**Background**

Growers of potted berries under glass check thousands of bushes by eye, and miss pests and ripening fruit. They need a crop-scouting robot: a wheeled vehicle that drives itself between the rows and carries a camera past the plants at different heights.

**Goals**

- View the left row, the right row and the floor in one pass, from any height between 1.0 and 1.7 m.
- Cross that height range in 5 s, with 2 kg carried at the camera.
- Drive itself at 0.25 m/s or more, forward and back, and move between houses at 0.85 m/s when led by a person.
- Turn on the spot on dry concrete, within a 1.3 m circle.
- Run 6 hours at a mean 200 W, on 48 V.
- When driving itself, stop on touching a person at either end before anything hard reaches them, whatever the software does.
- Let one person push it when it is dead.
- Let battery and electronics be changed without dismantling what carries the camera.

**Constraints**

- 50 robots a year.
- Aisles 700 mm wide, overhead wires at 2.2 m, and hoses that need 80 mm of ground clearance.
- No more than 120 kg.
- A 20 N sideways push on the camera, at any height, moves it 3 mm at most.
- Its front end takes 300 N end-on, its rear end 800 N downward.
- Warm, damp air and irrigation spray.
- It charges at the growers' docks, which give 54.8 V through two contacts on 82 mm centres, 127 mm above the floor. Their arm is 200 mm wide, stays below 180 mm and reaches 200 mm in under the vehicle's front.

The designer's answer:

## What the aisle asks for

At the 120 kg limit each wheel carries 294 N, or 589 N when the robot rocks on two. Turning on the spot drags the tyres sideways. With friction of 0.8, a 410 mm wheelbase and a 485 mm track, each tyre's 235 N of grip points at the robot's centre, 317.5 mm away. Its forward part is 235 × 205 / 317.5 = 152 N, which is 24 N m at the 155 mm tyre radius.

The lift carries 2 kg plus an estimated 2.8 kg of carriage, bracket and head: 47 N. A 20 N push at the highest camera place acts 1.31 m above the mast's foot: 26 N m.

## Four choices that set the layout

| Choice | Alternative, at the brief's limits | Taken |
|---|---|---|
| Turning | Steered front wheels at 35° on this wheelbase sweep at least 1.8 m | Four driven wheels that skid |
| Wheel drives | Two in-line motors, 120 mm each, fill 240 of the tub's 242 mm before any gearing | Right-angle gearheads, motors upright |
| Lift | A belt on a 30 mm pulley needs 47 × 0.015 = 0.7 N m, so a gearbox as well; if it breaks, the head falls | 10 mm lead ball screw, 0.09 N m |
| Camera aim | Panning about the vertical shows both rows but never the floor | Turning about the aisle's direction |

The battery lies low between the axles, the electronics box sits over it, and the mast stands on two rails along the box.

## Wheels that must slide

Each 200 W motor gives 0.64 N m; through 50:1 at 80% that is 25 N m rated, with 50 peak. A turn's 24 N m lies just within the rating; a wheel that carries more than its share draws on the peak. At 60 rpm the 310 mm tyres run at 0.97 m/s.

The wheel's middle stands 96.5 mm outside the outer bearing. On two wheels, with 0.8 × 589 = 471 N of side drag at the tyre's radius, the 20 mm C45 axle sees (589 × 96.5 + 471 × 155) / 785 = 165 MPa, of about 305 at yield; fatigue at its collar and keyseat is still to be worked out. Its two 6204 bearings stand only 22 mm apart, so their play passes part of the wheel's moment to the gearhead's own bearings. The outer one alone would take (589 × 118.5 + 471 × 155) / 22 = 6.5 kN, about its whole static rating, so they must stand further apart.

Each motor has a power-off brake with a latching lever outside the side plate. Four levers down, and the brakes are free; the gearheads and motors still resist a push.

## Stopping before anything hard arrives

A scanner can miss a leg and depends on software, so it only steers and slows the robot. Protection is a soft pressure edge on each bumper, with 45 mm of travel. By itself the robot runs at 0.27 m/s, and the wheel drivers trip at 0.30. From there the edge needs 8 mm to switch, 15 for a 50 ms delay and 14 to brake at 3.2 m/s². With the usual 1.2 on the stopping distance that is 8 + 1.2 × (15 + 14) = 43 mm; a trip at 0.33 would take 48.

A turn on the spot with the wheels at 0.30 m/s would swing the bumpers' tips, 545 mm from the middle, at 0.30 × 545 / 242.5 = 0.67 m/s. So the drivers also trip when left and right wheels differ by 0.06 m/s. That holds the tips to 0.03 × 545 / 242.5 = 0.07 m/s on the spot, and to 0.31 on a curve, for 8 + 1.2 × (15 + 15) = 44 mm. The price is a slow turn: at 0.025 m/s a wheel, half of one takes at least 30 s. The tips still swing sideways, where they have no edge.

At 0.97 m/s the delay alone takes 49 mm, so full speed needs a person holding a hold-to-run remote.

Stop button, both edges and the levers' switches lie in a two-channel loop. It opens the drives' contactor and removes the drivers' torque, and no program can bridge it.

## A stiff column for a light camera

The spine is a 40 × 80 mm profile with its deep side along the aisle, where the head overhangs. Two blocks 70 mm apart on a 15 mm rail take 47 N × 0.335 m / 0.07 m = 225 N each. The 100 W servo pushes 170 N and has a brake. At 1,200 rpm the lift moves at 200 mm/s. Limit sensors act 8 mm before rubber buffers.

Only a 20 mm tongue and the head's leads pass through the 32 mm slot in the covers. The hollow nylon bracket ends in a bonded metal socket, since a clamped spindle would creep in plastic.

## The head and its leads

The head turns from −90° to 180° on two 6902 bearings. Two kilograms at the window, 29 mm off the axis, ask 0.57 N m of a servo rated at 2, which carries them up to 100 mm off. The housing's 3 mm wall is too thin for a thread, so four M3 inserts in bosses round the window take the instrument's bracket. A pin in an arc groove stops the head.

Two leads hang in a loop, enter the slot through a clamp and run in a 700 mm chain. Its 40 mm radius is six diameters of the thicker lead. That is tight for Ethernet in a chain: a lead rated for it must be found, or the radius must grow. They leave the mast through one sealed plug, so the deck has no open hole.

## What fifty a year allows

No piece repays a mould or die. Flat and folded sheet needs no more than jigs; the head's shells are printed.

| Pieces | Material | Process, and what it asks |
|---|---|---|
| Side plates | S355, 3 mm | Laser, bend, weld; what bolts across the welded tub gets wide holes |
| Ribs, shelves, panels, floor | S235, 2–3 mm | Laser, some bent or welded; powder coat |
| Box, deck, mast covers | 5052 aluminium, 1.5–3 mm | Laser, bend |
| Mast foot | 6061 plate, 10 mm | Laser, then drilled |
| Spine, deck rails | 6063 profile | Sawn; spine's rail seat milled |
| Hubs, bearing housings | 6061 | Turned |
| Axles | C45 | Turned, keyseats milled |
| Carriage, tongue, drive bracket, top cap | 6061 | Milled, the carriage from a laser-cut blank |
| Bracket, head housing, lid | PA12 | Powder printed, open for the powder |
| Gasket, battery pads | Foam | Laser |

Bought: gearmotors, wheels, battery, drivers, computer, cameras, scanner, rail, ball screw, chain, safety edges, connectors and fasteners.

## Building it, and opening it again

The tub is welded and coated, then takes drives, panels, bumpers and wheels. The box is wired from above before its deck closes. The mast is built on a bench, set on the rails and plugged in. Head, end caps, covers and battery follow.

Behind each end cap an electronics tray slides out after two thumb screws, with its leads unplugged by hand. Battery and wheel drivers come out from below.

## Check against the brief

| Target | Verdict |
|---|---|
| Both rows and floor, 1.0–1.7 m | Heights met: 919–1,819 mm. Both rows in one pass not shown: the head's half turn takes 180 / 120 = 1.5 s, or 0.4 m of aisle, so the camera's field and the pace must be worked out. Floor to be tested: straight down, the camera looks at the robot's own deck, and sees the floor only ahead of it and beside it |
| Height range in 5 s | Met: 700 / 200 = 3.5 s, plus ramps |
| 2 kg at the camera | Met by the lift, and by the servo with the load centred within 100 mm of the axis; four inserts round the window hold it |
| 0.25 and 0.85 m/s | Speeds met: 0.27 and 0.97; how it steers itself backwards is not shown |
| Turn within 1.3 m | Met: 1.09 m over the bumper tips; motor heating, and whether the tyres slide evenly at so low a speed, to be tested |
| 6 h at 200 W, 48 V | Met: 48 × 30 / 200 = 7.2 h from a full pack, and 6 until it has aged to 83% |
| Soft stop at both ends | Straight on and on curves, to be tested: 43 and 44 of 45 mm by calculation. Missed where a turn swings the bumpers' ends sideways, as they have no edge there, and for a kneeling person's leg, which passes under the edge, 221 mm up, to the tyres; these need low edges before them, at both ends |
| Pushed when dead | To be tested: four levers free the brakes, but the push must turn the motors through their gearheads |
| Battery and electronics changed | Met; the battery needs the robot on trestles |
| 700 mm aisle | Met: 630 mm |
| Wires at 2.2 m | Met: 1,915 mm over the raised head as it turns; its leads arch a little higher |
| 80 mm clearance | Met: 94 mm under the hatch screws, which leaves 14 for the tyres to sink |
| 120 kg | To be weighed: budget 90 kg, but a sum over the pieces gives about 103, which leaves 17 for solid tyres and all the other changes named here |
| 20 N moves the camera 3 mm | To be tested: estimate 1.9 mm against the deck rails; the soft tyres add to it and may take it past 3. To stay within 3, each may sink only 1.1 mm under 294 N; pneumatic ones will probably sink more, so solid ones must be tried, narrower to keep within 120 kg, with a harder ride |
| Front end, 300 N | Met: 43 of 235 MPa in the tube with the load at its tip |
| Rear end, 800 N | Missed at the outermost rubber: 210 N m against 181 holding the front down at 90 kg. On the bar it is 150 N m, and about 120 of 235 MPa with the load at its tip; the shelf's edge between brace and bolt is to be tested |
| Damp and spray | To be tested, running warm and under spray; the head's vents are open, and need a filter or hood first |
| Dock | Met: pads on 82 mm centres at 127 mm, 175 mm in; the arm has 239 mm between the shelf's ears, and 206 under the edge's lead |
| 50 a year | Met: jigs, but no moulds or dies |

Weak spots, all still open:

- The sides have no pressure edges, and there is no rear scanner, so it isn't shown how the robot steers itself backwards: the front one must prove able to, or a second be added. Since the robot turns on the spot, its sides and bumper ends must get edges in the same loop. They must keep within the present 630 mm, as the aisle's other 70 are steering room; that leaves (630 − 600) / 2 = 15 mm outside each tyre, which sets how slowly it must turn.
- Someone sitting on the rear rubber edge itself, 75 mm further out than the bar's middle, would tip the robot. The rear axle must move back 40 mm, and a straighter bar 15 to clear the tyres, for 190 N m against 210; the tub changes with them, and a turn takes the motors' full rating.
- A robot standing with an edge pressed must be freed by hand. It may be pinning someone, so one handle at each end must free all four brakes, and the push test must show that one person can then roll it away.
- It charges only when switched on; the growers must be asked whether that will do.

None of these changes is in the model below yet. Tyres, wheel bearings, side and low edges, brake handles, rear axle and the head's vents hold up its release.

design.py (build123d, millimetres) builds the pieces and their assembly, and ends with product, the parts list, where each made piece names the folder of its shop programs. Its other words: bodies: what moves as one, the first standing still; joins: how the copies of a body hold; joints: a tree, each at 0 in the pose drawn; stops: copies that meet at the end of a range; couples: gears, screws, belts and cables; rolls: how it runs on the floor; cables: drawn only; order: each copy with the way it comes from, and how far; show: about six seconds of the product at work; along: threaded on before the wire is fixed; yearly: how many are made in a year; spec: the ratings, loads, sizes and flows of such a product; drives: what moves each axis; tools: tool points with their payload; unit: two parts of one bought reducer or screw. Part 1 of 5:

FILE: design.py
"""Greenhouse crop-scouting robot: skid-steered chassis, electronics box, lift mast and turning camera head."""
import math
from functools import cache

from build123d import *


UP, DOWN, RIGHT, LEFT, BACK, FRONT = (0, 0, 1), (0, 0, -1), (1, 0, 0), (-1, 0, 0), (0, 1, 0), (0, -1, 0)
SIDES = (-1, 1)
ON, UNDER = (Align.CENTER, Align.CENTER, Align.MIN), (Align.CENTER, Align.CENTER, Align.MAX)
PITCH = {3: 0.5, 4: 0.7, 5: 0.8, 6: 1, 8: 1.25}
TAP_DRILL = {3: 2.5, 4: 3.3, 5: 4.2, 6: 5, 8: 6.8}
CLEAR = {3: 3.4, 4: 4.5, 5: 5.5, 6: 6.6, 8: 9}
WIDE = {4: 5, 5: 6.5, 6: 7.5}  # clearance holes that are placed across bends or welds
COUNTERBORE = {4: 8, 5: 10, 6: 11, 8: 15}
COUNTERSINK = {3: 6.72, 4: 8.96}  # ISO 10642
CLINCH = {3: (4.2, 6.3, 1.5), 4: (5.4, 7.9, 2), 5: (6.4, 8.7, 2), 6: (8.7, 11, 4)}  # hole, body, height
LEAD_IN, WASHER = 0.5, (4.3, 9, 0.8)  # ISO 7089 M4
EDGE_BREAK = 0.3  # on cut edges that a hand meets
BEARINGS = {"6204": (20, 47, 14), "6902": (15, 28, 7), "6201": (12, 32, 10), "6000": (10, 26, 8)}


def spot(x, y, z, way=UP):
    """The place of a screw: the middle of the face under its head, and the way the head looks."""
    return Location(Plane((x, y, z), x_dir=UP if way[0] else RIGHT, z_dir=way))


def four(a, b):
    return [(s * a, t * b) for s in SIDES for t in SIDES]


def square_on(circle):
    """Four holes on a pitch circle, at 45 degrees."""
    return four(circle / math.sqrt(8), circle / math.sqrt(8))


def sunk(spots, depth):
    """The same places, further along each screw."""
    return [s * Pos(0, 0, -depth) for s in spots]


def within(frames, spots):
    return [f * s for f in frames for s in spots]


# Wheels and their drives. A drive's z runs outward from the side plate, its x is up.
TYRE_D, TYRE_W, LUG_H, LUGS = 310, 115, 8, 24
RIM_D, RIM_W, RIM_T, DISC_T = 152, 84, 2, 4  # 6 inch rim
TRACK, WHEELBASE, GROUND_CLEARANCE = 485, 410, 100
AXLE_D, STUB_D, COLLAR_D, AXLE_THREAD = 20, 18, 28, 16
KEY_W, KEY_L, KEYSEAT, KEYWAY = 6, 40, 3.5, 2.8  # DIN 6885 A 6 x 6
KEY_Z = (-42, 70)
SEAL_RAMP = (25.3, 3.7)  # DIN 3760 lead-in of 20 degrees: its small diameter, its length
AXLE_IN, STUB_END, HUB_SEAT_END, AXLE_OUT = -77, -11, 100, 128
SPIGOT_D, SPIGOT_L, FLANGE_D, FLANGE_T, HOUSING_D, HOUSING_L = 56, 7, 88, 8, 58, 38
SEAL_D, SEAL_W, SEAL_LIP_D, BEARING_GAP = 40, 7, 33, 8
_, WHEEL_SEAT_D, WHEEL_BEARING_W = BEARINGS["6204"]
WHEEL_BEARING_Z = (-SPIGOT_L, -SPIGOT_L + WHEEL_BEARING_W + BEARING_GAP)
COLLAR_Z = WHEEL_BEARING_Z[1] + WHEEL_BEARING_W
INNER_SPACER, OUTER_SPACER = (20.2, 26), (41, 46.8)
CIRCLIP_T, GROOVE_W = 1.2, 1.3  # DIN 471
HUB_Z, HUB_FACE, HUB_D, HUB_FLANGE_T, HUB_PILOT_D = 42, 98, 34, 12, 40
HOUSING_SCREWS = [spot(x, y, FLANGE_T) for x, y in square_on(72)]
WHEEL_BOLTS = [spot(x, y, HUB_FACE + DISC_T) for x, y in square_on(68)]
GEARHEAD_W, GEARHEAD_L, WHEEL_MOTOR_W = 80, 76, 60
MOTOR_SOCKETS = {"lever": 123, "power": 141, "encoder": 159}  # above the axle: the brake lever's switch, power with brake, encoder
BRAKE_LEVER, LEVER_SLOT = spot(140, 0, -11), (24, 9)  # the brake's hand release reaches out through the side plate

# Chassis. Its origin is the middle of its underside.
FRAME_T, PANEL_T = 3, 2
TUB_X, TUB_Y, TUB_H = 124, 275, 240
TUB_IN = TUB_X - FRAME_T
PANEL_W, PANEL_Y = 315, TUB_Y + PANEL_T
LEDGE_X, LEDGE_Y, LEDGE_LIP = 175, 262, 18
AXLE_H = TYRE_D / 2 - GROUND_CLEARANCE
RIB_Y, RIB_W, RIB_H, RIB_FLANGE, RIB_WINDOW = 148, 230, 185, 30, (170, 100)
BATTERY, BATTERY_NOTCH, BATTERY_GRIP, GRIP_TOP = (236, 292, 174), (84, 28, 70), (14, 100, 24), 107
BATTERY_PLUG, PLUG_NOSE, NOSE_TAPER = (50, 26, 63), (36, 14, 16), 3
BATTERY_PLUG_AT = Pos(0, RIB_Y - BATTERY_PLUG[1] / 2, BATTERY[2] - BATTERY_NOTCH[2] + 1)
PLUG_EAR_SCREWS = [spot(s * 32, BATTERY_PLUG[1] / 2 - 3, 53, FRONT) for s in SIDES]
BATTERY_PLUG_SCREWS = within([BATTERY_PLUG_AT], PLUG_EAR_SCREWS)
KEEPER_SCREW = spot(TUB_X + CLINCH[6][2], 0, GRIP_TOP - 7, RIGHT)  # reaches into the pack's grip, and lets it down by 4
FOAM_PAD, FOAM_PAD_Y = (200, 20, 12), 129  # squeezed to 8
HATCH, DRAIN_D = (2 * TUB_X, 348, 3), 6
HATCH_SCREWS = [spot(x, y, -HATCH[2], DOWN) for x, y in four(95, 162)]
PANEL_SCREW_X, CONTACT_Z = 136, 27
LOW_SCREWS = [spot(s * PANEL_SCREW_X, -PANEL_Y, CONTACT_Z, FRONT) for s in SIDES]
SHELF_SCREWS = [spot(s * PANEL_SCREW_X, -PANEL_Y - FRAME_T, z, FRONT) for s in SIDES for z in (68, 104, 132)]
BAFFLE_SCREWS = [spot(s * 85, -PANEL_Y, 195, FRONT) for s in SIDES]
BAFFLE_W, BAFFLE_Z = 236, (54, 236)
SPACER_D, SPACER_L = 12, 15
VENT_W, ARC_W, ARC_Z, ARC_SPAN = 6, 5, 102, 26
SIDE_ARCS, UPRIGHT_ARCS = (28, 40, 52, 67, 84, 103), (12, 25, 38)
INNER_VENTS = [((x, 194), 49, 48) for x in (17, 37, 57)]  # lower end, slope, length
OUTER_VENTS = [((150, 163), 123, 72), ((150, 186), 123, 52), ((150, 209), 123, 24), ((134, 163), 123, 43), ((119, 163), 123, 16)]
SCANNER_LEAD_Z, SMALL_GROMMET = 172, (12, 16)  # bore, hole
MAIN_SWITCH_Z, MAIN_SWITCH_D, MAIN_SWITCH_L, MAIN_SWITCH_PLATE = 206, 44, 36, (60, 60, 4)
STEM_PLAY = 0.2  # round the stem of a knob or button in its switch
FUSE_Z, FUSE_LID = 165, (46, 16, 6)  # the main fuse's lid looks out through the rear panel, and passes a MIDI fuse of 41 x 12 (ISO 8820-5)
MAIN_SWITCH_SCREWS = [spot(x, y, MAIN_SWITCH_PLATE[2]) for x, y in four(24, 24)]
CONTACT_PLATE, CARRIER = (306, 50), (230, 45, 10)
PAD, PAD_R, PAD_X, PAD_SUNK, PAD_SCREW_X, PAD_THREAD = (66, 40, 10), 6, 41, 7, 14, 6
CARRIER_SCREW_X = (-92, 0, 92)
LUG_REACH, LUG_BARREL, LUG_ROOM, PAD_WINDOW = 9, (4.5, 9), 12, (50, 32)
SHELF_Z, SHELF_Y, SHELF_LEG, SHELF_EAR = 154, 402, 34, (38, 97)
BRACE, BRACE_X, BRACE_TIP, TOW_EYE, TOW_EYE_D = (101, 89), 146, 12, (32, 32), 25  # under the shelf
BUMPER_TUBE, BUMPER_WALL, BUMPER_Y = (20, 30), 2, 392
BUMPER_STRAIGHT, BUMPER_R, BUMPER_SWEEP, BUMPER_TIP = 200, 150, 15, 59
EDGE_T, EDGE_FOOT, EDGE_NOSE, EDGE_WALL = 65, 14, 20, 3  # the safety edge's depth
BUMPER_Z = SHELF_Z - FRAME_T - BUMPER_TUBE[1] / 2
BUMPER_BOLT_X, RIVET_NUT = 135, (9, 14)  # hole, length
BUMPER_BOLTS = [spot(s * BUMPER_BOLT_X, -BUMPER_Y, SHELF_Z) for s in SIDES]
STAND_W, STAND_H, STAND_FOOT, STAND_Y = 205, 40, 24, (-390, -283)
STAND_VENT_X, STAND_VENT_L = (20, 40, 60, 80), 25
STAND_SCREWS = [spot(s * 87, y, SHELF_Z - FRAME_T, DOWN) for s in SIDES for y in (-360, -305)]
SCANNER_D, SCANNER_H, SCANNER_Y = 44, 42, -340
SCANNER_SCREWS = [spot(x, y, 0, DOWN) for x, y in square_on(32)]

# Electronics box. Its origin is the middle of its underside.
BOX_X, BOX_Y, BOX_H, BOX_T, DECK_T = 240, 410, 140, 2, 3
BEVEL_X, BEVEL_Y = 58, 83
BOX_LIP, CAP_TAB = 18, 31
PAN_X, PAN_Y = BOX_X - BOX_T, 322  # the caps lap over the pan's walls, and the deck stands out over them as a drip edge
GASKET_T, GASKET_GAP, GASKET_IN, GASKET_W, GASKET_END_W = 5, 3.7, 1, 16, 7  # soft foam; narrow over the caps, which a hand lifts against it
DECK_Z = BOX_H - DECK_T
WALL_H = DECK_Z - GASKET_GAP
CAP_SEAL, SEAL_SQUEEZE = (10, 6), 2  # the edges of the pan's floor and walls press into it
CAP_RIB_W, CAP_RIB_END, CAP_RIB_Z = 16, PAN_Y - SEAL_SQUEEZE + CAP_SEAL[0], (CAP_SEAL[0], WALL_H - BOX_T)
CAP_SCREWS = [spot(s * BOX_X, -311, z, (s, 0, 0)) for s in SIDES for z in (30, 105)]
WINDOW, WINDOW_Z, LENS_D = (112, 35), 108, 22
FRONT_CAMERA_BODY, CAMERA_SOCKET = (96, 28, 22), spot(-34, 0, -28, DOWN)
CAMERA_PLATE = (156, 42)
CAMERA_SCREWS = [spot(s * 41, -BOX_Y + BOX_T, WINDOW_Z, FRONT) for s in SIDES]
CAMERA_STUDS = [spot(s * 68, -BOX_Y, WINDOW_Z, BACK) for s in SIDES]
LAMP, LAMP_SCREW, LAMP_THREAD, LED_PITCH, LEDS = (100, 26, 8), (36, 9.3), 7, 14.5, 6
LAMPS = [spot(s * 116, -BOX_Y, 35, FRONT) for s in SIDES]
BOX_FAN, BOX_FAN_Z, GUARD_T = (60, 25, 50), 68, 1.6  # side, depth, hole pitch
FILTER, FILTER_FRAME_T = (64, 64, 9), 4  # the fan draws in through it
BOX_FAN_SCREWS = [spot(x, -BOX_Y, BOX_FAN_Z + z, FRONT) for x, z in four(BOX_FAN[2] / 2, BOX_FAN[2] / 2)]
PEDESTAL_X, PEDESTAL_L = (134, 167, 203), 600  # foot's edge, web, top's edge
BOX_BOLTS = [spot(s * 148, y, 2 * BOX_T) for s in SIDES for y in (-180, 0, 180)]
BULKHEAD_Y, BULKHEAD_X = (188, 215, 245), (128, 146)
BULKHEAD_WINDOW, GROMMET = (80, 80), (34, 40)  # the harness's grommets: bore, hole
BULKHEAD_GROMMETS = [spot(s * 75, -BULKHEAD_Y[1], BOX_H / 2, BACK) for s in SIDES]
RISERS = [spot(0, y, BOX_T) for y in (-245, 0, 245)]  # where the harness comes up from the tub
BULKHEAD_SCREWS = [spot(s * 100, -200, 2 * BOX_T) for s in SIDES]
DECK_SCREWS = [spot(s * 134, -231, BOX_H) for s in SIDES]
ANTENNA, ANTENNA_D = spot(0, 358, BOX_H), 46  # behind the mast
STOP_PLATE, STOP_Y, STOP_D, STOP_L, PANEL_HOLE = (126, 46, 3), -358, 29, 40, 22.3  # IEC 60947-5-1 panel hole
RAIL_X, RAIL, RAIL_CORE_X, RAIL_CORE_D = 183, (40, 640, 15), 14.5, 5
SLOT_W, RAIL_FLOOR, RAIL_LIP = 8.2, 4, 3  # T-slot 8
RAIL_BOLT_Y, RAIL_CAP_T = (-270, -90, 90, 270), 4
RAIL_CAP_SCREWS = [spot(s * RAIL_CORE_X, RAIL[1] / 2 + RAIL_CAP_T, RAIL[2] / 2, BACK) for s in SIDES]
RAIL_BOLTS = [spot(s * RAIL_X, y, BOX_H + RAIL_FLOOR) for s in SIDES for y in RAIL_BOLT_Y]

# Electronics, in the box's frame: 12 V behind the front cap, 48 V behind the rear cap, wheel drivers under the floor
TRAY, TRAY_Y, TRAY_NOTCH, MOUNT_H = (320, 158), 303, (44, 44), 15
TRAY_Z = BOX_T + MOUNT_H + PANEL_T
TRAY_SCREWS = [spot(s * 150, -TRAY_Y - 70, TRAY_Z) for s in SIDES]  # thumb screws, just behind the cap
TRAY_PINS, SHOULDER = [spot(s * 105, -TRAY_Y + 70, TRAY_Z - PANEL_T) for s in SIDES], (5.5, 2.1)  # DIN 923 M4: the tray's open slots slide under their heads
TRAY_MOUNTS = sunk(TRAY_SCREWS, PANEL_T + MOUNT_H) + sunk(TRAY_PINS, MOUNT_H)
EAR_L, EAR_T, PLUG_L, BOARD_T, STANDOFF_D, STANDOFF_L = 14, 3, 6, 1.6, 4.2, 10
UNITS = {"Wheel driver": (140, 80, 36), "Contactor": (50, 40, 46), "Fuse holder": (50, 20, 18), "Computer": (130, 96, 56),
         "Router": (84, 56, 28), "Lift driver": (96, 64, 34), "Converter": (74, 56, 32), "Shunt regulator": (76, 40, 24), "Remote receiver": (76, 40, 24)}
WHEEL_DRIVERS = [Rot(0, 0, turn) * Pos(0, -100, 0) * Rot(0, 180, 0) for turn in (0, 180)]  # their sockets face each other over the battery's well
COMPUTER, ROUTER = Pos(-78, -318, TRAY_Z), Pos(128, -303, TRAY_Z) * Rot(0, 0, 90)
CONTACTOR, CONVERTER, LIFT_DRIVER = Pos(12, 298, TRAY_Z), Pos(12, 349, TRAY_Z), Pos(124, 303, TRAY_Z) * Rot(0, 0, 90)
ON_BULKHEAD = spot(122, -BULKHEAD_Y[1] - BOX_T, 76, FRONT) * Rot(0, 0, 90)  # in front the remote's receiver, behind the shunt regulator
POWER_BOARD_SIZE, CONTROL_BOARD_SIZE, BOARD_HOLE_IN, BOARD_HOLE = (96, 116), (88, 100), 5, 3.2
BOARD_Z = TRAY_Z - PANEL_T + STANDOFF_L
POWER_BOARD, CONTROL_BOARD = Pos(-108, 303, BOARD_Z), Pos(50, -324, BOARD_Z)
POWER_STUDS, STUD_H = {"drives": (36, -37), "contactor": (36, 15)}, 10  # their two links end on the same tray, and are tightened on the bench
PACK_PITCH, PACK_SOCKET_H = 10, 28  # Mini-Fit Sr
POWER_PLUGS = {**POWER_STUDS, "pack": (36, 35.5), **{name: (-33, -44 + 14 * k) for k, name in enumerate(("front", "rear", "lift", "shunt"))}, "converter": (-33, 17), "charge": (-33, 36), "control": (14, 52)}
CONTROL_PLUGS = {"computer bus": (-29, 44), "supply": (-16, 43), "fan": (12, 44), "remote": (26, 44), "power board": (27, 24),
                 "left lamp": (-30, -44), "computer": (-18, -44), "router": (-4, -44), "stop": (14, -44), "right lamp": (30, -44),
                 "lift bus": (-37, 29), "head": (-37, 11), "rear bus": (-37, -7), "front bus": (-37, -29),
                 **{name: (37, 34 - 14 * k) for k, name in enumerate(("high limit", "low limit", "rear edge", "levers", "front edge", "contactor"))}}

# Mast. Its origin is the middle of the foot's top face.
MAST_Y, MAST_X, MAST_V, MAST_BEVEL, COVER_H, COVER_T, SEAM = 30, 91, 75, 21, 1289, 1.5, 0.6
MAST_SLOT_W, MAST_SLOT_Z = 32, (160, 1285)
FOOT, FOOT_WING = (316, 360, 10), (406, 190)
FOOT_BOLTS = [spot(x, y, 0) for x, y in four(RAIL_X, 72)]
CORNER_BOLTS = [spot(x, y, 0) for x, y in four(146, 168)]
# The mast's leads end in one sealed plug, on a socket that stands on the deck and reaches through the foot
MAST_LEAD, FOOT_WINDOW, DECK_WINDOW = (-48, -14), (48, 72), (35, 52)
SOCKET_FLANGE, SOCKET_BODY, SOCKET_BACK, HOOD, HOOD_Z, HOOD_GLAND = (43, 80, 4), (36, 60, 27), (33, 50, 25), (43, 66, 38), 19, (12, 6)
MAST_SOCKET_SCREWS, HOOD_SCREWS = [spot(x, y, SOCKET_FLANGE[2]) for x, y in four(16, 35)], [spot(0, s * 26, HOOD_Z + HOOD[2]) for s in SIDES]
MAST_POLES = {"lift power": (-9, -18), "lift encoder": (9, -18), "servo": (-9, 0), "low limit": (9, 0), "vision": (-9, 18), "high limit": (9, 18)}
SPINE, SPINE_X, SPINE_V, SPINE_H, SPINE_LIP = (40, 80), 10, 27, 1273, 4.3
SPINE_FRONT, SPINE_RIGHT, SPINE_LEFT = SPINE_V - SPINE[1] / 2, SPINE_X + SPINE[0] / 2, SPINE_X - SPINE[0] / 2
SPINE_SLOTS = [SPINE_V + s * SPINE[1] / 4 for s in SIDES]
SPINE_VOIDS, DOWEL_D, DOWEL_L = four(15, 35), 6, 20
SPINE_DOWELS = [(SPINE_X + x, SPINE_V + y) for x, y in SPINE_VOIDS[::3]]
SPINE_FOOT_BOLTS = [spot(SPINE_X, v, -FOOT[2], DOWN) for v in SPINE_SLOTS]
GUSSET, GUSSET_T = (40, 35), 6
GUSSETS = [Pos(SPINE_RIGHT, SPINE_SLOTS[1], 0), Pos(SPINE_LEFT, SPINE_SLOTS[1], 0) * Rot(0, 0, 180)]
GUSSET_WALL_BOLTS = within(GUSSETS, [spot(GUSSET_T, 0, GUSSET[0] / 2, RIGHT)])
GUSSET_FOOT_BOLTS = within(GUSSETS, [spot(GUSSET[0] / 2, 0, GUSSET_T)])
COVER_BLOCK, BLOCK_SIDE_V, BLOCK_FOOT_V = (10, 90, 15), 35, 20
COVER_BLOCK_X = MAST_X - COVER_T - COVER_BLOCK[0] / 2
COVER_BLOCK_SCREWS = [spot(x, v, -FOOT[2], DOWN) for x, v in four(COVER_BLOCK_X, BLOCK_FOOT_V)]
CAP_RIM, CAP_T, CAP_POCKET_DEPTH = 5, 22, 17
CAP_POCKETS = [((-49, 0), (58, 100)), ((58, 32), (40, 40))]  # middle, size
CAP_BOLTS = [spot(SPINE_X, v, CAP_T - 9) for v in SPINE_SLOTS]
COVER_TOP_SCREWS = [spot(x, v, SPINE_H + 8, (0, v / MAST_V, 0)) for x, v in four(46, MAST_V)]
COVER_LOW_SCREWS = [spot(x, v, COVER_BLOCK[2] / 2, (x / MAST_X, 0, 0)) for x, v in four(MAST_X, BLOCK_SIDE_V)]

# Lift
LIFT_RANGE, LEAD = (-10, 890), 10
GUIDE_Z, GUIDE_L, GUIDE_W, GUIDE_PITCH, GUIDE_END, GUIDE_GRIP = 185, 1060, 15, 60, 20, 9.7  # HGR15
RAIL_SEAT, RAIL_SEAT_RUN_OUT, RAIL_SEAT_CORNER = (GUIDE_W + 0.05, 1), 10, 7  # milled into the spine, parallel to the side that carries the screw
GUIDE_HOLES = list(range(GUIDE_END, GUIDE_L, GUIDE_PITCH))
GUIDE_SCREWS = [spot(0, -GUIDE_GRIP, z, FRONT) for z in GUIDE_HOLES]
NUT_STRIP = (12, 4)
NUT_STRIP_Y = SPINE_LIP - RAIL_SEAT[1] + NUT_STRIP[1] / 2
RUNNER, RUNNER_H, RUNNER_HOLES, RUNNER_Z = (34, 61), 28, four(13, 13), (34, 104)  # HGH15CA
RUNNER_THREAD, RUNNER_GRIP = 5, 5.5  # the blocks' M4 threads; the plate under each screw's head
SCREW_X, SCREW_V, SCREW_D = 58, -18, 16
DRIVE_Z, DRIVE_H, DRIVE_X, DRIVE_V = 152, 70, (SPINE_RIGHT - SCREW_X, 24), (-21, 37)
DRIVE_PILOT_D, DRIVE_WINDOW_D = 30, 10  # 40 mm servo flange: pilot 30, PCD 46
_, FIXED_SEAT_D, FIXED_BEARING_W = BEARINGS["6201"]
FIXED_SEAT_Z = DRIVE_H - 2 * FIXED_BEARING_W
SUPPORT_RING = (22, FIXED_SEAT_D - 0.2, 2)  # DIN 988 S 22 x 32, under the 6201, whose shoulder has a bore of 27.8 at most (DIN 5418)
FIXED_SEAT_DEPTH = 2 * FIXED_BEARING_W + SUPPORT_RING[2]
LIFT_MOTOR_W, LIFT_MOTOR_L, LIFT_FLANGE_T, LIFT_SHAFT_D = 40, 125, 5, 8
LIFT_SOCKETS = [spot(-14, -LIFT_MOTOR_W / 2 - 9, z, LEFT) for z in (-60, -86)]  # angled, in front of the motor
COUPLING_Z, COUPLING, COUPLING_SCREW_Z = 8, (25, 34), (13, 37)
LIFT_MOTOR_SCREWS = [spot(x, y, -LIFT_FLANGE_T, DOWN) for x, y in square_on(46)]
BEARING_COVER, COVER_BORE = (44, 40, 6), 27
BEARING_COVER_SCREWS = [spot(x, y, DRIVE_H + BEARING_COVER[2]) for x, y in four(16, 14)]
DRIVE_BOLTS = [spot(DRIVE_X[0] + 40, SPINE_SLOTS[0] - SCREW_V, z, RIGHT) for z in (22, 48)]
DRIVE_PIN, DRIVE_PIN_DEPTH = (8, 28), 12  # two dowels key the bracket into the spine's slot, and two holes in its floor set their height
DRIVE_PINS = [spot(DRIVE_X[0], SPINE_SLOTS[0] - SCREW_V, z, LEFT) for z in (8, DRIVE_H - 8)]
_, TOP_SEAT_D, TOP_BEARING_W = BEARINGS["6000"]
TOP_FLOAT, TOP_SHOULDER_D, TOP_JOURNAL_L, TOP_RELIEF = 2, 13, 11, (20, 16)  # the upper bearing slides in its seat, so far each way
TOP_SEAT_DEPTH = TOP_BEARING_W + 2 * TOP_FLOAT
CARRIAGE_Z, CARRIAGE_H, CARRIAGE_T, CARRIAGE_V = 215, 138, 12, SPINE_FRONT + RAIL_SEAT[1] - RUNNER_H
BUFFER = 30
LOW_BUFFER, HIGH_BUFFER = spot(0, -32, DRIVE_H + BEARING_COVER[2]), spot(5, CARRIAGE_V - CARRIAGE_T / 2, 0, DOWN)  # on the bearing cover, beside the slot; under the cap
CARRIAGE_WING_Z = DRIVE_Z + LOW_BUFFER.position.Z + BUFFER - CARRIAGE_Z - LIFT_RANGE[0]
CARRIAGE_OUTLINE = [(-38, 0), (34, 0), (34, CARRIAGE_WING_Z), (82, CARRIAGE_WING_Z), (82, CARRIAGE_H), (-14, CARRIAGE_H), (-14, 32), (-38, 32)]
RUNNER_SCREWS = [spot(SPINE_X + x, -RUNNER_GRIP, z + dz, FRONT) for z in RUNNER_Z for x, dz in RUNNER_HOLES]
NUT_BLOCK, NUT_BLOCK_Z, BALL_NUT_D = (48, 42, 44), 81, 28  # SFU1610 nut, DIN 69051: body 28, PCD 38
NUT_BLOCK_V = (CARRIAGE_V - SCREW_V, CARRIAGE_V - SCREW_V + NUT_BLOCK[1])
BALL_NUT_SCREWS = [spot(x, y, NUT_BLOCK[2] + 10) for x, y in square_on(38)]
NUT_BLOCK_SCREWS = [spot(s * 17, NUT_BLOCK_V[0] - CARRIAGE_T, z, FRONT) for s in SIDES for z in (8, 20)]
TONGUE_Z, TONGUE_H, TONGUE_W, TONGUE_L, TONGUE_PAD, TONGUE_GROOVE = 71, 60, 20, 37, (44, 8), 2
TONGUE_SEAT = 6
TONGUE_SCREWS = [spot(0, TONGUE_SEAT, s * 11, FRONT) for s in SIDES]
LEAD_CLAMP, CLAMPED_LEADS, CLAMP_SCREW_X = (32, TONGUE_PAD[1], 16), [(3.5, 6.5), (-4.5, 4)], 12  # one half; each lead's place and diameter
CLAMP_ON_TONGUE = Pos(0, TONGUE_PAD[1] / 2, -TONGUE_H / 2 - LEAD_CLAMP[2])
CLAMP_SCREWS = [spot(s * CLAMP_SCREW_X, 0, -LEAD_CLAMP[2], DOWN) for s in SIDES]
SENSOR_L, SENSOR_T, SENSOR_COIL_Z, SENSOR_LEAD = 28, 12, 8, 8  # the nut block's edge reaches each coil's middle this far before the buffer
SENSOR_FOOT = (2, 14)  # bears on both lips of the T-slot, and lets the nut block pass
SENSORS = [Pos(SPINE_RIGHT, SPINE_SLOTS[0], CARRIAGE_Z + NUT_BLOCK_Z + z - SENSOR_COIL_Z) for z in (LIFT_RANGE[0] + SENSOR_LEAD, NUT_BLOCK[2] + LIFT_RANGE[1] - SENSOR_LEAD)]
CHAIN_X, CHAIN_T, CHAIN_END = -26, 14, (20, 28)
CHAIN_LINKS, CHAIN_PITCH = 35, 20
TROUGH_Z, TROUGH_L, TROUGH_V, TROUGH_LEGS, ANCHOR_Z = 190, 1075, 62, (58, 24), 770
TROUGH_SCREWS = [spot(SPINE_LEFT - PANEL_T, SPINE_SLOTS[1], TROUGH_Z + z, LEFT) for z in (40, TROUGH_L - 60)]
CLIP_T, CLIP_EYE, TALL_CLIP_EYE = 1.5, (12.6, 7.6), (7.6, 14.6)  # clips hold the leads clear of chain, screw and covers
CARRIAGE_CLIP = spot(-33, -CARRIAGE_T, 15, FRONT) * Rot(0, 0, -90)
TROUGH_CLIPS = [spot(-46, TROUGH_V - PANEL_T, z, FRONT) for z in (280, 480, 680)]
SPINE_CLIPS = [spot(SPINE_RIGHT, SPINE_SLOTS[1], z, RIGHT) * Rot(0, 0, -90) for z in (300, 700, 1100)]
CHAIN_END_SCREWS = [spot(0, -3, s * 8, FRONT) for s in SIDES]
FIXED_CHAIN_END = Pos(CHAIN_X, TROUGH_V - PANEL_T, ANCHOR_Z)
MOVING_CHAIN_END = Pos(CHAIN_X, 0, 16) * Rot(0, 0, 180)

# Head bracket. Its origin is on its back face, between its four screws.
BASE_W, BASE_T, BASE_Z, BASE_TOP_W = 48, 10, (-38, 104), 45
ARM_L, AXIS_Z, ARM_WALL = 175, 138, 4
ARM_ROWS = [(8, 44, -30, 100), (70, 37, 40, 134), (130, 30, 62, 154), (ARM_L, 28, 77, 156)]  # forward, width, bottom, top
ARM_HOLLOW = [(-1, 34, 34, 94), (70, 29, 45, 133), (130, 22, 64, 153)]  # narrower than the arm, whose cheeks take the side load
BRACKET_SCREWS = [spot(x, -BASE_T, z, FRONT) for x, z in four(13.5, 9)]
SPINDLE_SOCKET, SOCKET_TOP, GLUE_GAP = (22, 30, 30), 12, 0.15  # a metal block bonded into the arm's tip: width, height, length

# Head. Its origin is on its axis, in its back face; it reaches toward -y.
HEAD_W, HEAD_H, HEAD_L, HEAD_R, HEAD_WALL, HEAD_X, HEAD_GAP = 118, 98, 136, 18, 3, -30, 2
HEAD_RANGE, HEAD_LID_L, HEAD_BACK = (-90, 180), 12, 5
VENT_RINGS, VENT_HOLE = [(11.5, 8, 0), (22.5, 8, 0), (21, 8, 22.5), (33.5, 8, 0), (31.5, 8, 22.5)], 4.5  # radius, holes, first at
HEAD_FAN, FAN_BOSS = (70, 15, 61.5), 6
HEAD_FAN_SCREWS = [spot(HEAD_X + x, -HEAD_L + HEAD_WALL + FAN_BOSS + HEAD_FAN[1], z, BACK) for x, z in four(HEAD_FAN[2] / 2, HEAD_FAN[2] / 2)]
HEAD_LID_SCREWS = [spot(HEAD_X + x, -HEAD_L + HEAD_LID_L + 7, z, (0, 0, 2 * z / HEAD_H)) for x, z in four(18, HEAD_H / 2)]
HEAD_SIDE = HEAD_X + HEAD_W / 2
DEPTH_CAMERA, EYE_Y, EYE_PANE, EYE_OPENING = (42, 23), -90, (36, 20, 1.5), (30, 14)
DEPTH_CAMERA_SCREWS = [spot(HEAD_SIDE, EYE_Y + y, z, RIGHT) for y, z in four(16.5, 16.5)]
INSTRUMENT_HOLES, INSTRUMENT_BOSS = [spot(HEAD_SIDE, EYE_Y + y, z, RIGHT) for y, z in four(25, 26.5)], (8, 7)  # inserts round the window for an added instrument; each boss's diameter, height
VISION, VISION_X = (40, 60, 60), -56
VISION_SOCKETS = {name: spot(x, -HEAD_BACK - VISION[1] - PLUG_L, z, FRONT) for name, x, z in (("lead", -58, 5), ("camera", -44, 17), ("fan", -58, -22))}
DEPTH_CAMERA_SOCKET, HEAD_FAN_LEAD = spot(HEAD_SIDE - HEAD_WALL - DEPTH_CAMERA[1] - PLUG_L, EYE_Y, 17, LEFT), (-28, 22)
VISION_SCREWS = [spot(VISION_X, 0, s * 20, BACK) for s in SIDES]
HEAD_SOCKETS = {12: spot(-25, -33, -HEAD_H / 2, DOWN), 8: spot(-25, -13, -HEAD_H / 2, DOWN)}  # IEC 61076-2 round connectors, by their thread
HEAD_SOCKET_COLLAR, HEAD_SOCKET_STEM, HEAD_PLUG_L = 3, 9, {12: 32, 8: 26}
# The head's joint, its z forward along the axis
SPINDLE_D, HEAD_SEAT_D, HEAD_BEARING_W = BEARINGS["6902"]
HEAD_HUB_D, HEAD_HUB_L, HEAD_PILOT_D, HEAD_NECK_D, HEAD_SEAT_Z, HEAD_PCD = 48, 27, 34, 23, 5, 40
SPINDLE_SHANK, SPINDLE_COLLAR_D, SPINDLE_END, TANG_W, TANG_L, SPINDLE_PIN = 29, 18.5, 26.5, 6, 5, 15
STOP_PIN, STOP_PIN_DEPTH, STOP_R, STOP_GROOVE = (4, 16), 11, 12.5, (5, 3.5)  # the groove is 1 wider than the pin, which stops the head 2 degrees past its range
STOP_PIN_HOLE = spot(0, -STOP_R, -HEAD_GAP)
SERVO_D, SERVO_L, SERVO_FLANGE_T, SERVO_SHAFT_D = 32, 41, 3, 12
SERVO_SOCKET = spot(-7, 0, HEAD_HUB_L + SERVO_L + 3)
HUB_SCREWS = [Rot(0, 0, a) * spot(HEAD_PCD / 2, 0, 0, DOWN) for a in (45, 135, 225, 330)]  # one is out of step, so that the hub fits one way only
SERVO_SCREWS = [spot(x, y, HEAD_HUB_L + SERVO_FLANGE_T) for x, y in square_on(HEAD_PCD)]
SPINDLE_SCREW = spot(0, SOCKET_TOP, -HEAD_GAP - SPINDLE_PIN, BACK)

# Where each unit stands in the robot
HALF_TURN = Rot(0, 0, 180)
CHASSIS = Pos(0, 0, GROUND_CLEARANCE)
ENDS = [CHASSIS, CHASSIS * HALF_TURN]
WHEELS = {"front left": (-1, -1), "front right": (1, -1), "rear left": (-1, 1), "rear right": (1, 1)}
DRIVES = [CHASSIS * spot(s * TUB_X, t * WHEELBASE / 2, AXLE_H, (s, 0, 0)) for s, t in WHEELS.values()]
TYRES = [CHASSIS * spot(s * TRACK / 2, t * WHEELBASE / 2, AXLE_H, RIGHT) for s, t in WHEELS.values()]
CONTACTS = CHASSIS * spot(0, -PANEL_Y - PANEL_T, CONTACT_Z, FRONT)
PADS = [CONTACTS * Pos(s * PAD_X, 0, CARRIER[2] - PAD_SUNK) for s in SIDES]
BRACES = within(ENDS, [Plane((s * BRACE_X, -PANEL_Y - FRAME_T, SHELF_Z - FRAME_T), x_dir=FRONT, z_dir=RIGHT).location for s in SIDES])
BUMPERS = within(ENDS, [Pos(0, -BUMPER_Y, BUMPER_Z)])
STAND = CHASSIS * Pos(0, 0, SHELF_Z)
SCANNER = STAND * Pos(0, SCANNER_Y, STAND_H)
BOX = CHASSIS * Pos(0, 0, TUB_H)
BOX_ENDS = [BOX, BOX * HALF_TURN]
STOP = BOX * Pos(0, STOP_Y, BOX_H)
RAILS = [BOX * Pos(s * RAIL_X, 0, BOX_H) for s in SIDES]
MAST = BOX * Pos(0, MAST_Y, BOX_H + RAIL[2] + FOOT[2])
MAST_TOP = MAST * Pos(0, 0, SPINE_H)
MAST_SOCKET = BOX * Pos(MAST_LEAD[0], MAST_Y + MAST_LEAD[1], BOX_H)
GUIDE = MAST * Pos(SPINE_X, SPINE_FRONT + RAIL_SEAT[1], GUIDE_Z)
LIFT_DRIVE = MAST * Pos(SCREW_X, SCREW_V, DRIVE_Z)
CARRIAGE = MAST * Pos(0, CARRIAGE_V, CARRIAGE_Z)
NUT_ON_CARRIAGE = Pos(SCREW_X, SCREW_V - CARRIAGE_V, NUT_BLOCK_Z)
TONGUE_ON_CARRIAGE = Pos(0, TONGUE_GROOVE - CARRIAGE_T - TONGUE_L, TONGUE_Z)
NUT, BRACKET = CARRIAGE * NUT_ON_CARRIAGE, CARRIAGE * TONGUE_ON_CARRIAGE
HEAD_ON_BRACKET, AXIS_IN_HEAD = Pos(0, -ARM_L - HEAD_GAP, AXIS_Z), spot(0, 0, 0, FRONT)
HEAD, CLAMP = BRACKET * HEAD_ON_BRACKET, BRACKET * CLAMP_ON_TONGUE
HEAD_AXIS = HEAD * AXIS_IN_HEAD


# Features that many pieces share

def drill(spots, d, depth):
    with Locations(*spots):
        Cylinder(d / 2, depth, align=UNDER, mode=Mode.SUBTRACT)


def tap(spots, d, depth):
    """Blind tapped holes: the core hole runs three pitches further."""
    drill(spots, d, depth)
    drill(spots, TAP_DRILL[d], depth + 3 * PITCH[d])


def ream(spots, d, depth):
    """Blind dowel holes, which end in the drill's point."""
    drill(spots, d, depth)
    with Locations(*sunk(spots, depth)):
        Cone(0, d / 2, 0.3 * d, align=UNDER, mode=Mode.SUBTRACT)


def counterbore(spots, d, depth, above):
    drill(spots, CLEAR[d], depth)
    drill(sunk(spots, -above), COUNTERBORE[d], above)


def countersink(spots, d, depth):
    drill(spots, CLEAR[d], depth)
    with Locations(*spots):
        Cone(CLEAR[d] / 2, COUNTERSINK[d] / 2, (COUNTERSINK[d] - CLEAR[d]) / 2, align=UNDER, mode=Mode.SUBTRACT)


def lead_in(place, d):
    with Locations(place):
        Cone(d / 2, d / 2 + LEAD_IN, LEAD_IN, align=UNDER, mode=Mode.SUBTRACT)


def outline(points, r=0):
    face = Face(Wire.make_polygon([(x, y, 0) for x, y in points]))
    face = face if face.normal_at().Z > 0 else -face
    return face.fillet_2d(r, face.vertices()) if r else face


def bent(points, t):
    """The section of bent sheet: one face runs through the points, the metal lies to their left, inside radius t."""
    line = [Vector(*p) for p in points]
    ways = [(b - a).normalized() for a, b in zip(line, line[1:])]
    pairs = list(zip([ways[0], *ways], [*ways, ways[-1]]))
    other = [p + Vector(UP).cross(a + b) * (t / (1 + a.dot(b))) for p, (a, b) in zip(line, pairs)]
    face = outline([(p.X, p.Y) for p in line + other[::-1]])
    for p, q, (a, b) in zip(line[1:-1], other[1:-1], pairs[1:-1]):
        for corner, r in zip((p, q), (2 * t, t) if a.cross(b).Z > 0 else (t, 2 * t)):
            face = face.fillet_2d(r, [face.vertices().sort_by_distance(corner)[0]])
    return face


def bevelled(x, y, bx, by):
    """The corners of a rectangle with its four corners cut off."""
    return [(bx - x, -y), (x - bx, -y), (x, by - y), (x, y - by), (x - bx, y), (bx - x, y), (-x, y - by), (-x, by - y)]


def lathe(profile, mode=Mode.ADD):
    """Revolves a profile of (diameter, z) about z."""
    revolve(Plane.XZ * outline([(d / 2, z) for d, z in profile]), Axis.Z, mode=mode)


def across(y):
    """The upright plane at y, with x to the right and its normal toward the front."""
    return Plane.XZ.offset(-y)


def ear_screws(unit):
    return [spot(s * (UNITS[unit][0] + EAR_L) / 2, 0, EAR_T) for s in SIDES]


def board_screws(size):
    """One in each corner; the power board has two more at its middle, beside its terminals."""
    rows = (-1, 0, 1) if size == POWER_BOARD_SIZE else SIDES
    return [spot(s * (size[0] / 2 - BOARD_HOLE_IN), row * (size[1] / 2 - BOARD_HOLE_IN), BOARD_T) for s in SIDES for row in rows]


DRIVER_SCREWS = within(WHEEL_DRIVERS, ear_screws("Wheel driver"))
FRONT_UNIT_SCREWS = within([COMPUTER], ear_screws("Computer")) + within([ROUTER], ear_screws("Router"))
REAR_UNIT_SCREWS = within([CONTACTOR], ear_screws("Contactor")) + within([CONVERTER], ear_screws("Converter")) + within([LIFT_DRIVER], ear_screws("Lift driver"))
BULKHEAD_UNIT_SCREWS = within([ON_BULKHEAD], ear_screws("Shunt regulator"))
POWER_BOARD_SCREWS, CONTROL_BOARD_SCREWS = within([POWER_BOARD], board_screws(POWER_BOARD_SIZE)), within([CONTROL_BOARD], board_screws(CONTROL_BOARD_SIZE))
BOTH_ENDS = [Location(), HALF_TURN]
MAST_IN_BOX, MAST_SOCKET_IN_BOX = BOX.inverse() * MAST, BOX.inverse() * MAST_SOCKET
PAD_SCREWS = [spot(s * PAD_SCREW_X, 0, PAD_SUNK - CARRIER[2], DOWN) for s in SIDES]
PAD_TERMINAL = spot(0, 0, 0, DOWN)
FUSE_ON_PANEL = spot(0, -TUB_Y, FUSE_Z, BACK)
FUSE_STUDS = sunk(within([FUSE_ON_PANEL], ear_screws("Fuse holder")), EAR_T + PANEL_T)
CARRIER_SCREWS = [spot(x, 0, CARRIER[2]) for x in CARRIER_SCREW_X]
SWITCH_ON_PANEL = spot(0, -PANEL_Y, MAIN_SWITCH_Z, FRONT)


# Chassis

def make_side_plate():
    """One side of the welded tub: end flanges for the panels, and a ledge for the box."""
    web_top = TUB_H - LEDGE_LIP
    axles = [spot(TUB_X, s * WHEELBASE / 2, AXLE_H, RIGHT) for s in SIDES]
    with BuildPart() as p:
        extrude(bent([(PANEL_W / 2, TUB_Y), (TUB_IN, TUB_Y), (TUB_IN, -TUB_Y), (PANEL_W / 2, -TUB_Y)], FRAME_T), web_top, UP)
        extrude(Plane.XZ * bent([(LEDGE_X, web_top), (LEDGE_X, TUB_H), (TUB_IN, TUB_H), (TUB_IN, web_top)], FRAME_T), LEDGE_Y, both=True)
        drill(axles, SPIGOT_D + 0.4, FRAME_T)
        drill(within(axles, HOUSING_SCREWS), CLEAR[6], FLANGE_T + FRAME_T)
        with BuildSketch(*[Plane(at * Pos(BRAKE_LEVER.position.X, 0, 0)) for at in axles]):
            SlotOverall(*LEVER_SLOT)
        extrude(amount=-FRAME_T, mode=Mode.SUBTRACT)
        drill(within(BOTH_ENDS, LOW_SCREWS + SHELF_SCREWS), CLINCH[5][0], 10)
        drill([*within([Pos(0, 0, TUB_H)], BOX_BOLTS), KEEPER_SCREW], CLINCH[6][0], 10)
    return p.part


def make_floor_plate():
    """The tub's floor under one pair of gearmotors."""
    length = TUB_Y - 2 * FRAME_T - RIB_Y
    with BuildPart() as p:
        with Locations((0, -RIB_Y - length / 2, 0)):
            Box(2 * TUB_IN, length, PANEL_T, align=ON)
        drill([spot(0, -WHEELBASE / 2, PANEL_T)], DRAIN_D, PANEL_T)
        drill(HATCH_SCREWS, CLINCH[6][0], 10)
    return p.part


def make_rib():
    """Ties the side plates together, and reaches over the battery's end to hold it down. The rear one carries the battery's plug."""
    shoulder = RIB_H - 12
    with BuildPart() as p:
        extrude(Plane.YZ * bent([(RIB_FLANGE - RIB_Y, RIB_H), (-RIB_Y - FRAME_T, RIB_H), (-RIB_Y - FRAME_T, PANEL_T)], FRAME_T), RIB_W / 2, both=True)
        extrude(across(-RIB_Y) * outline([(-TUB_IN, PANEL_T), (TUB_IN, PANEL_T), (TUB_IN, shoulder), (-TUB_IN, shoulder)]), FRAME_T, FRONT)
        with BuildSketch(across(-RIB_Y)), Locations((0, RIB_H / 2)):
            RectangleRounded(*RIB_WINDOW, 15)
        extrude(amount=FRAME_T, mode=Mode.SUBTRACT)
        drill(within([HALF_TURN], BATTERY_PLUG_SCREWS), CLINCH[4][0], 10)
    return p.part


def make_belly_hatch():
    """Carries the battery. With the robot on trestles and the hatch off, the pack hangs on two keeper screws; it unplugs as it is let down."""
    with BuildPart() as p:
        with BuildSketch():
            RectangleRounded(*HATCH[:2], 6)
            with GridLocations(1, 2 * RIB_Y - DRAIN_D, 1, 2):
                Circle(DRAIN_D / 2, mode=Mode.SUBTRACT)
        extrude(amount=-HATCH[2])
        drill(HATCH_SCREWS, WIDE[6], HATCH[2])
    return p.part


def make_battery_pad():
    with BuildPart() as p:
        with BuildSketch():
            RectangleRounded(*FOAM_PAD[:2], 4)
        extrude(amount=-FOAM_PAD[2])
    return p.part


def slanted_vents(vents):
    for (x, z), slope, length in vents:
        for s in SIDES:
            with Locations((s * (x + length / 2 * math.cos(math.radians(slope))), z + length / 2 * math.sin(math.radians(slope)))):
                SlotCenterToCenter(length, VENT_W, rotation=s * slope, mode=Mode.SUBTRACT)


def arc_vents(radii, ways):
    for r in radii:
        for way in ways:
            arc = Edge.make_circle(r, start_angle=way - ARC_SPAN, end_angle=way + ARC_SPAN)
            with Locations((0, ARC_Z)):
                SlotArc(arc, ARC_W, mode=Mode.SUBTRACT)


def panel_blank():
    with Locations((0, TUB_H / 2)):
        RectangleRounded(PANEL_W, TUB_H - 2, 3)
    slanted_vents(OUTER_VENTS)


def pad_windows():
    """Room for the pads' screws and their cable lugs."""
    with Locations(*[(s * PAD_X, CONTACT_Z) for s in SIDES]):
        RectangleRounded(*PAD_WINDOW, 10, mode=Mode.SUBTRACT)


def make_front_panel():
    with BuildPart() as p:
        with BuildSketch(across(-TUB_Y)):
            panel_blank()
            slanted_vents(INNER_VENTS)
            arc_vents(SIDE_ARCS, (0, 180))
            arc_vents(UPRIGHT_ARCS, (90, 270))
            pad_windows()
            with Locations((0, SCANNER_LEAD_Z)):
                Circle(SMALL_GROMMET[1] / 2, mode=Mode.SUBTRACT)
        extrude(amount=PANEL_T)
        drill(LOW_SCREWS + SHELF_SCREWS, WIDE[5], 10)
        drill(BAFFLE_SCREWS, CLEAR[5], PANEL_T)
        drill([spot(x, -PANEL_Y, CONTACT_Z, FRONT) for x in CARRIER_SCREW_X], 10, PANEL_T)  # room for the contact plate's nuts
    return p.part


def make_rear_panel():
    with BuildPart() as p:
        with BuildSketch(across(-TUB_Y)):
            panel_blank()
            with Locations((0, MAIN_SWITCH_Z)):
                Circle(MAIN_SWITCH_D / 2 + 0.3, mode=Mode.SUBTRACT)
            with Locations((0, FUSE_Z)):
                RectangleRounded(FUSE_LID[0] + 1, FUSE_LID[1] + 1, 2, mode=Mode.SUBTRACT)
            with Locations((0, ARC_Z)):
                Circle(SMALL_GROMMET[1] / 2, mode=Mode.SUBTRACT)
        extrude(amount=PANEL_T)
        drill(LOW_SCREWS + SHELF_SCREWS, WIDE[5], 10)
        drill(within([SWITCH_ON_PANEL], MAIN_SWITCH_SCREWS), CLINCH[4][0], 10)
        drill(sunk(FUSE_STUDS, -PANEL_T), 4, PANEL_T)
    return p.part


def make_baffle():
    """The dark plate behind the front vents: air goes round it, spray doesn't."""
    with BuildPart() as p:
        with BuildSketch(across(SPACER_L + PANEL_T - TUB_Y)):
            with Locations((0, sum(BAFFLE_Z) / 2)):
                RectangleRounded(BAFFLE_W, BAFFLE_Z[1] - BAFFLE_Z[0], 5)
            with Locations((0, SCANNER_LEAD_Z)):
                Circle(SMALL_GROMMET[1] / 2, mode=Mode.SUBTRACT)
        extrude(amount=PANEL_T)
        drill(BAFFLE_SCREWS, CLINCH[5][0], 25)
    return p.part


def make_spacer():
    with BuildPart() as p:
        Cylinder(SPACER_D / 2, SPACER_L, align=ON)
        Hole(CLEAR[6] / 2)
    return p.part


def make_contact_plate():
    with BuildPart() as p:
        with BuildSketch(across(-PANEL_Y)):
            with Locations((0, CONTACT_Z)):
                RectangleRounded(*CONTACT_PLATE, 3)
            pad_windows()
        extrude(amount=PANEL_T)
        drill(sunk(LOW_SCREWS, -PANEL_T), WIDE[5], PANEL_T)
        drill(within([CHASSIS.inverse() * CONTACTS], CARRIER_SCREWS), CLINCH[4][0], 15)
    return p.part


CARRIER_WINDOWS = [(s * PAD_X, LUG_REACH / 2) for s in SIDES]  # each lug lies flat on the copper, its barrel above its screw

def make_contact_carrier():
    with BuildPart() as p:
        with BuildSketch():
            RectangleRounded(*CARRIER[:2], 2)
        extrude(amount=CARRIER[2])
        with BuildSketch(Plane.XY.offset(CARRIER[2])), GridLocations(2 * PAD_X, 1, 2, 1):
            RectangleRounded(PAD[0] + 0.4, PAD[1] + 0.4, PAD_R + 0.2)
        extrude(amount=-PAD_SUNK, mode=Mode.SUBTRACT)
        countersink(CARRIER_SCREWS, 4, CARRIER[2])
        drill(within([CONTACTS.inverse() * f for f in PADS], PAD_SCREWS), CLEAR[4], CARRIER[2])
        with BuildSketch(), Locations(*CARRIER_WINDOWS):
            SlotCenterToCenter(LUG_REACH, LUG_ROOM, rotation=90)
        extrude(amount=CARRIER[2], mode=Mode.SUBTRACT)
    return p.part


def make_contact_pad():
    with BuildPart() as p:
        with BuildSketch():
            RectangleRounded(*PAD[:2], PAD_R)
        extrude(amount=PAD[2])
        chamfer(p.edges().group_by(Axis.Z)[-1], 0.8)
        tap([*sunk(PAD_SCREWS, CARRIER[2] - PAD_SUNK), PAD_TERMINAL], 4, PAD_THREAD)
    return p.part


def make_shelf():
    """Carries the bumper, and at the front the scanner's stand. Its leg runs down in two ears, for the braces."""
    with BuildPart() as p:
        extrude(Plane.YZ * bent([(-PANEL_Y, SHELF_Z - SHELF_EAR[1]), (-PANEL_Y, SHELF_Z), (-SHELF_Y, SHELF_Z)], FRAME_T), PANEL_W / 2, both=True)
        fillet(p.edges().filter_by(Axis.Z).group_by(Axis.Y)[0], 5)
        with BuildSketch(across(-PANEL_Y)), Locations((0, SHELF_Z - SHELF_LEG)):
            RectangleRounded(PANEL_W - 2 * SHELF_EAR[0], SHELF_EAR[1], 6, align=(Align.CENTER, Align.MAX))
        extrude(amount=FRAME_T, mode=Mode.SUBTRACT)
        drill(SHELF_SCREWS, WIDE[5], FRAME_T)
        drill(BUMPER_BOLTS, CLEAR[6], FRAME_T)
        drill(STAND_SCREWS, WIDE[4], FRAME_T)
        drill([spot(0, SCANNER_Y, SHELF_Z)], SMALL_GROMMET[1], FRAME_T)
    return p.part


def make_shelf_brace():
    """Welded into the shelf's corner; x runs outward and y down. Its eye takes a towing or lashing hook."""
    (reach, drop), clip = BRACE, 8
    with BuildPart() as p:
        with BuildSketch():
            add(outline([(clip, 0), (reach, 0), (reach, BRACE_TIP), (BRACE_TIP, drop), (0, drop), (0, clip)]))
            with Locations(TOW_EYE):
                Circle(TOW_EYE_D / 2, mode=Mode.SUBTRACT)
        extrude(amount=FRAME_T / 2, both=True)
    return p.part


def bumper_path():
    a = math.radians(BUMPER_SWEEP)
    knee = (BUMPER_STRAIGHT + BUMPER_R * math.sin(a), BUMPER_R * (1 - math.cos(a)))
    tip = (knee[0] + BUMPER_TIP * math.cos(a), knee[1] + BUMPER_TIP * math.sin(a))
    edges = [Edge.make_line((-BUMPER_STRAIGHT, 0), (BUMPER_STRAIGHT, 0))]
    for s in SIDES:
        edges += [Edge.make_tangent_arc((s * BUMPER_STRAIGHT, 0), (s, 0), (s * knee[0], knee[1])), Edge.make_line((s * knee[0], knee[1]), (s * tip[0], tip[1]))]
    return Wire(edges), [Location(Plane((s * tip[0], tip[1], 0), x_dir=(-math.sin(a), s * math.cos(a), 0), z_dir=(s * math.cos(a), math.sin(a), 0))) for s in SIDES]


def make_bumper_bar():
    path, tips = bumper_path()
    with BuildPart() as p:
        with BuildSketch(Plane(tips[0])):
            RectangleRounded(*BUMPER_TUBE, 3)
            RectangleRounded(BUMPER_TUBE[0] - 2 * BUMPER_WALL, BUMPER_TUBE[1] - 2 * BUMPER_WALL, 3 - BUMPER_WALL, mode=Mode.SUBTRACT)
        sweep(path=path)
        drill([spot(s * BUMPER_BOLT_X, 0, BUMPER_TUBE[1] / 2) for s in SIDES], RIVET_NUT[0], BUMPER_WALL)
    return p.part


def make_scanner_stand():
    x, (front, back), bend = STAND_W / 2, STAND_Y, 2 * PANEL_T
    with BuildPart() as p:
        extrude(across(back) * bent([(x - STAND_FOOT, 0), (x, 0), (x, STAND_H), (-x, STAND_H), (-x, 0), (STAND_FOOT - x, 0)], PANEL_T), back - front - 1.5 * bend, FRONT)
        extrude(Plane.YZ * bent([(front + 2 * bend, STAND_H), (front, STAND_H), (front, 0.5)], PANEL_T), x - bend, both=True)
        extrude(across(front) * outline([(-x, 0.5), (x, 0.5), (x, STAND_H - 1.5 * bend), (-x, STAND_H - 1.5 * bend)]), PANEL_T, BACK)
        with BuildSketch(Plane((0, front, STAND_H / 2 - 1.5), x_dir=RIGHT, z_dir=FRONT)):
            for s in SIDES:
                with Locations(*[(s * v, 0) for v in STAND_VENT_X]):
                    SlotCenterToCenter(STAND_VENT_L, VENT_W, rotation=s * 45)
            with Locations((0, 7), *[(s * 90, -7) for s in SIDES]):
                Circle(VENT_W / 2)
            with Locations((0, -6)):
                SlotCenterToCenter(4, VENT_W, rotation=90)
        extrude(amount=-PANEL_T, mode=Mode.SUBTRACT)
        drill(within([Pos(0, 0, -SHELF_Z)], STAND_SCREWS), CLINCH[4][0], 10)
        drill(within([Pos(0, SCANNER_Y, STAND_H - PANEL_T)], SCANNER_SCREWS), CLEAR[3], PANEL_T)
        drill([spot(0, SCANNER_Y, STAND_H)], 14, PANEL_T)
    return p.part


# Wheel drives

def housing_profile():
    """Outside and bore, each from the inboard end."""
    seal_end = COLLAR_Z + SEAL_W
    return ([(SPIGOT_D - 1.1, -SPIGOT_L), (SPIGOT_D - 0.1, 0.5 - SPIGOT_L), (SPIGOT_D - 0.1, 0), (FLANGE_D, 0), (FLANGE_D, FLANGE_T), (HOUSING_D, FLANGE_T), (HOUSING_D, HOUSING_L - 1), (HOUSING_D - 2, HOUSING_L)],
            [(WHEEL_SEAT_D + 1, -SPIGOT_L), (WHEEL_SEAT_D, 0.5 - SPIGOT_L), (WHEEL_SEAT_D, COLLAR_Z), (SEAL_D + 1, COLLAR_Z), (SEAL_D, COLLAR_Z + 0.5), (SEAL_D, seal_end), (SEAL_LIP_D, seal_end), (SEAL_LIP_D, HOUSING_L)])


def make_bearing_housing():
    outside, bore = housing_profile()
    with BuildPart() as p:
        lathe(outside + bore[::-1])
        drill(HOUSING_SCREWS, CLEAR[6], FLANGE_T)
    return p.part


AXLE_GROOVE = (AXLE_D - 1, -SPIGOT_L - GROOVE_W, -SPIGOT_L)


def axle_profile():
    """From the inboard end to the collar, and from the outboard end to the collar."""
    stub, seat, hub = STUB_D - 0.03, AXLE_D + 0.01, AXLE_D - 0.03
    return ([(stub - 2, AXLE_IN), (stub, AXLE_IN + 1), (stub, STUB_END), (seat - 1, STUB_END), (seat, STUB_END + 0.5), (seat, COLLAR_Z), (COLLAR_D - 1, COLLAR_Z), (COLLAR_D, COLLAR_Z + 1), (COLLAR_D, HUB_Z - SEAL_RAMP[1])],
            [(AXLE_THREAD - 3, AXLE_OUT), (AXLE_THREAD, AXLE_OUT - 1.5), (AXLE_THREAD, HUB_SEAT_END), (hub - 1, HUB_SEAT_END), (hub, HUB_SEAT_END - 0.5), (hub, HUB_Z), (SEAL_RAMP[0], HUB_Z)])


AXLE_RELIEF = (13, HUB_SEAT_END, HUB_SEAT_END + 4)


def make_axle():
    inboard, outboard = axle_profile()
    with BuildPart() as p:
        lathe([(0, AXLE_IN), *inboard, *outboard[::-1], (0, AXLE_OUT)])
        for (d, z0, z1), over in ((AXLE_GROOVE, AXLE_D + 1), (AXLE_RELIEF, AXLE_THREAD + 1)):
            lathe([(d, z0), (over, z0), (over, z1), (d, z1)], Mode.SUBTRACT)
        for d, z in zip((STUB_D, AXLE_D), KEY_Z):
            with BuildSketch(Plane((d / 2 - KEYSEAT, 0, z), x_dir=UP, z_dir=RIGHT)):
                SlotOverall(KEY_L, KEY_W)
            extrude(amount=KEY_W, mode=Mode.SUBTRACT)
    return p.part


def tube(bore, d, length):
    with BuildPart() as p:
        Cylinder(d / 2, length, align=ON)
        Hole(bore / 2)
    return p.part


def make_inner_spacer():
    return tube(*INNER_SPACER, BEARING_GAP)


def make_outer_spacer():
    return tube(*OUTER_SPACER, BEARING_GAP)


def hub_profile():
    back, end = HUB_FACE - HUB_FLANGE_T, HUB_FACE + DISC_T
    return [(HUB_D - 2, HUB_Z), (HUB_D, HUB_Z + 1), (HUB_D, back - 4), (HUB_D + 8, back), (FLANGE_D, back), (FLANGE_D, HUB_FACE), (HUB_PILOT_D - 0.1, HUB_FACE), (HUB_PILOT_D - 0.1, end - 1), (HUB_PILOT_D - 2.1, end)]


def make_hub():
    end = HUB_FACE + DISC_T
    with BuildPart() as p:
        lathe([(AXLE_D, HUB_Z + 0.5), (AXLE_D + 1, HUB_Z), *hub_profile(), (AXLE_D, end)])
        with Locations((0, 0, end)):
            Box(AXLE_D / 2 + KEYWAY, KEY_W + 0.04, end - HUB_Z, align=(Align.MIN, Align.CENTER, Align.MAX), mode=Mode.SUBTRACT)
        drill(WHEEL_BOLTS, 8, DISC_T + HUB_FLANGE_T)
    return p.part


# Electronics box

def box_outline(inset, r=0):
    """The box's plan, so far inside its skin."""
    slope = math.atan2(BEVEL_Y, BEVEL_X)
    bx, by = BEVEL_X - inset * (1 - math.tan(slope / 2)), BEVEL_Y - inset * (1 - math.tan(math.pi / 4 - slope / 2))
    return outline(bevelled(BOX_X - inset, BOX_Y - inset, bx, by), r)
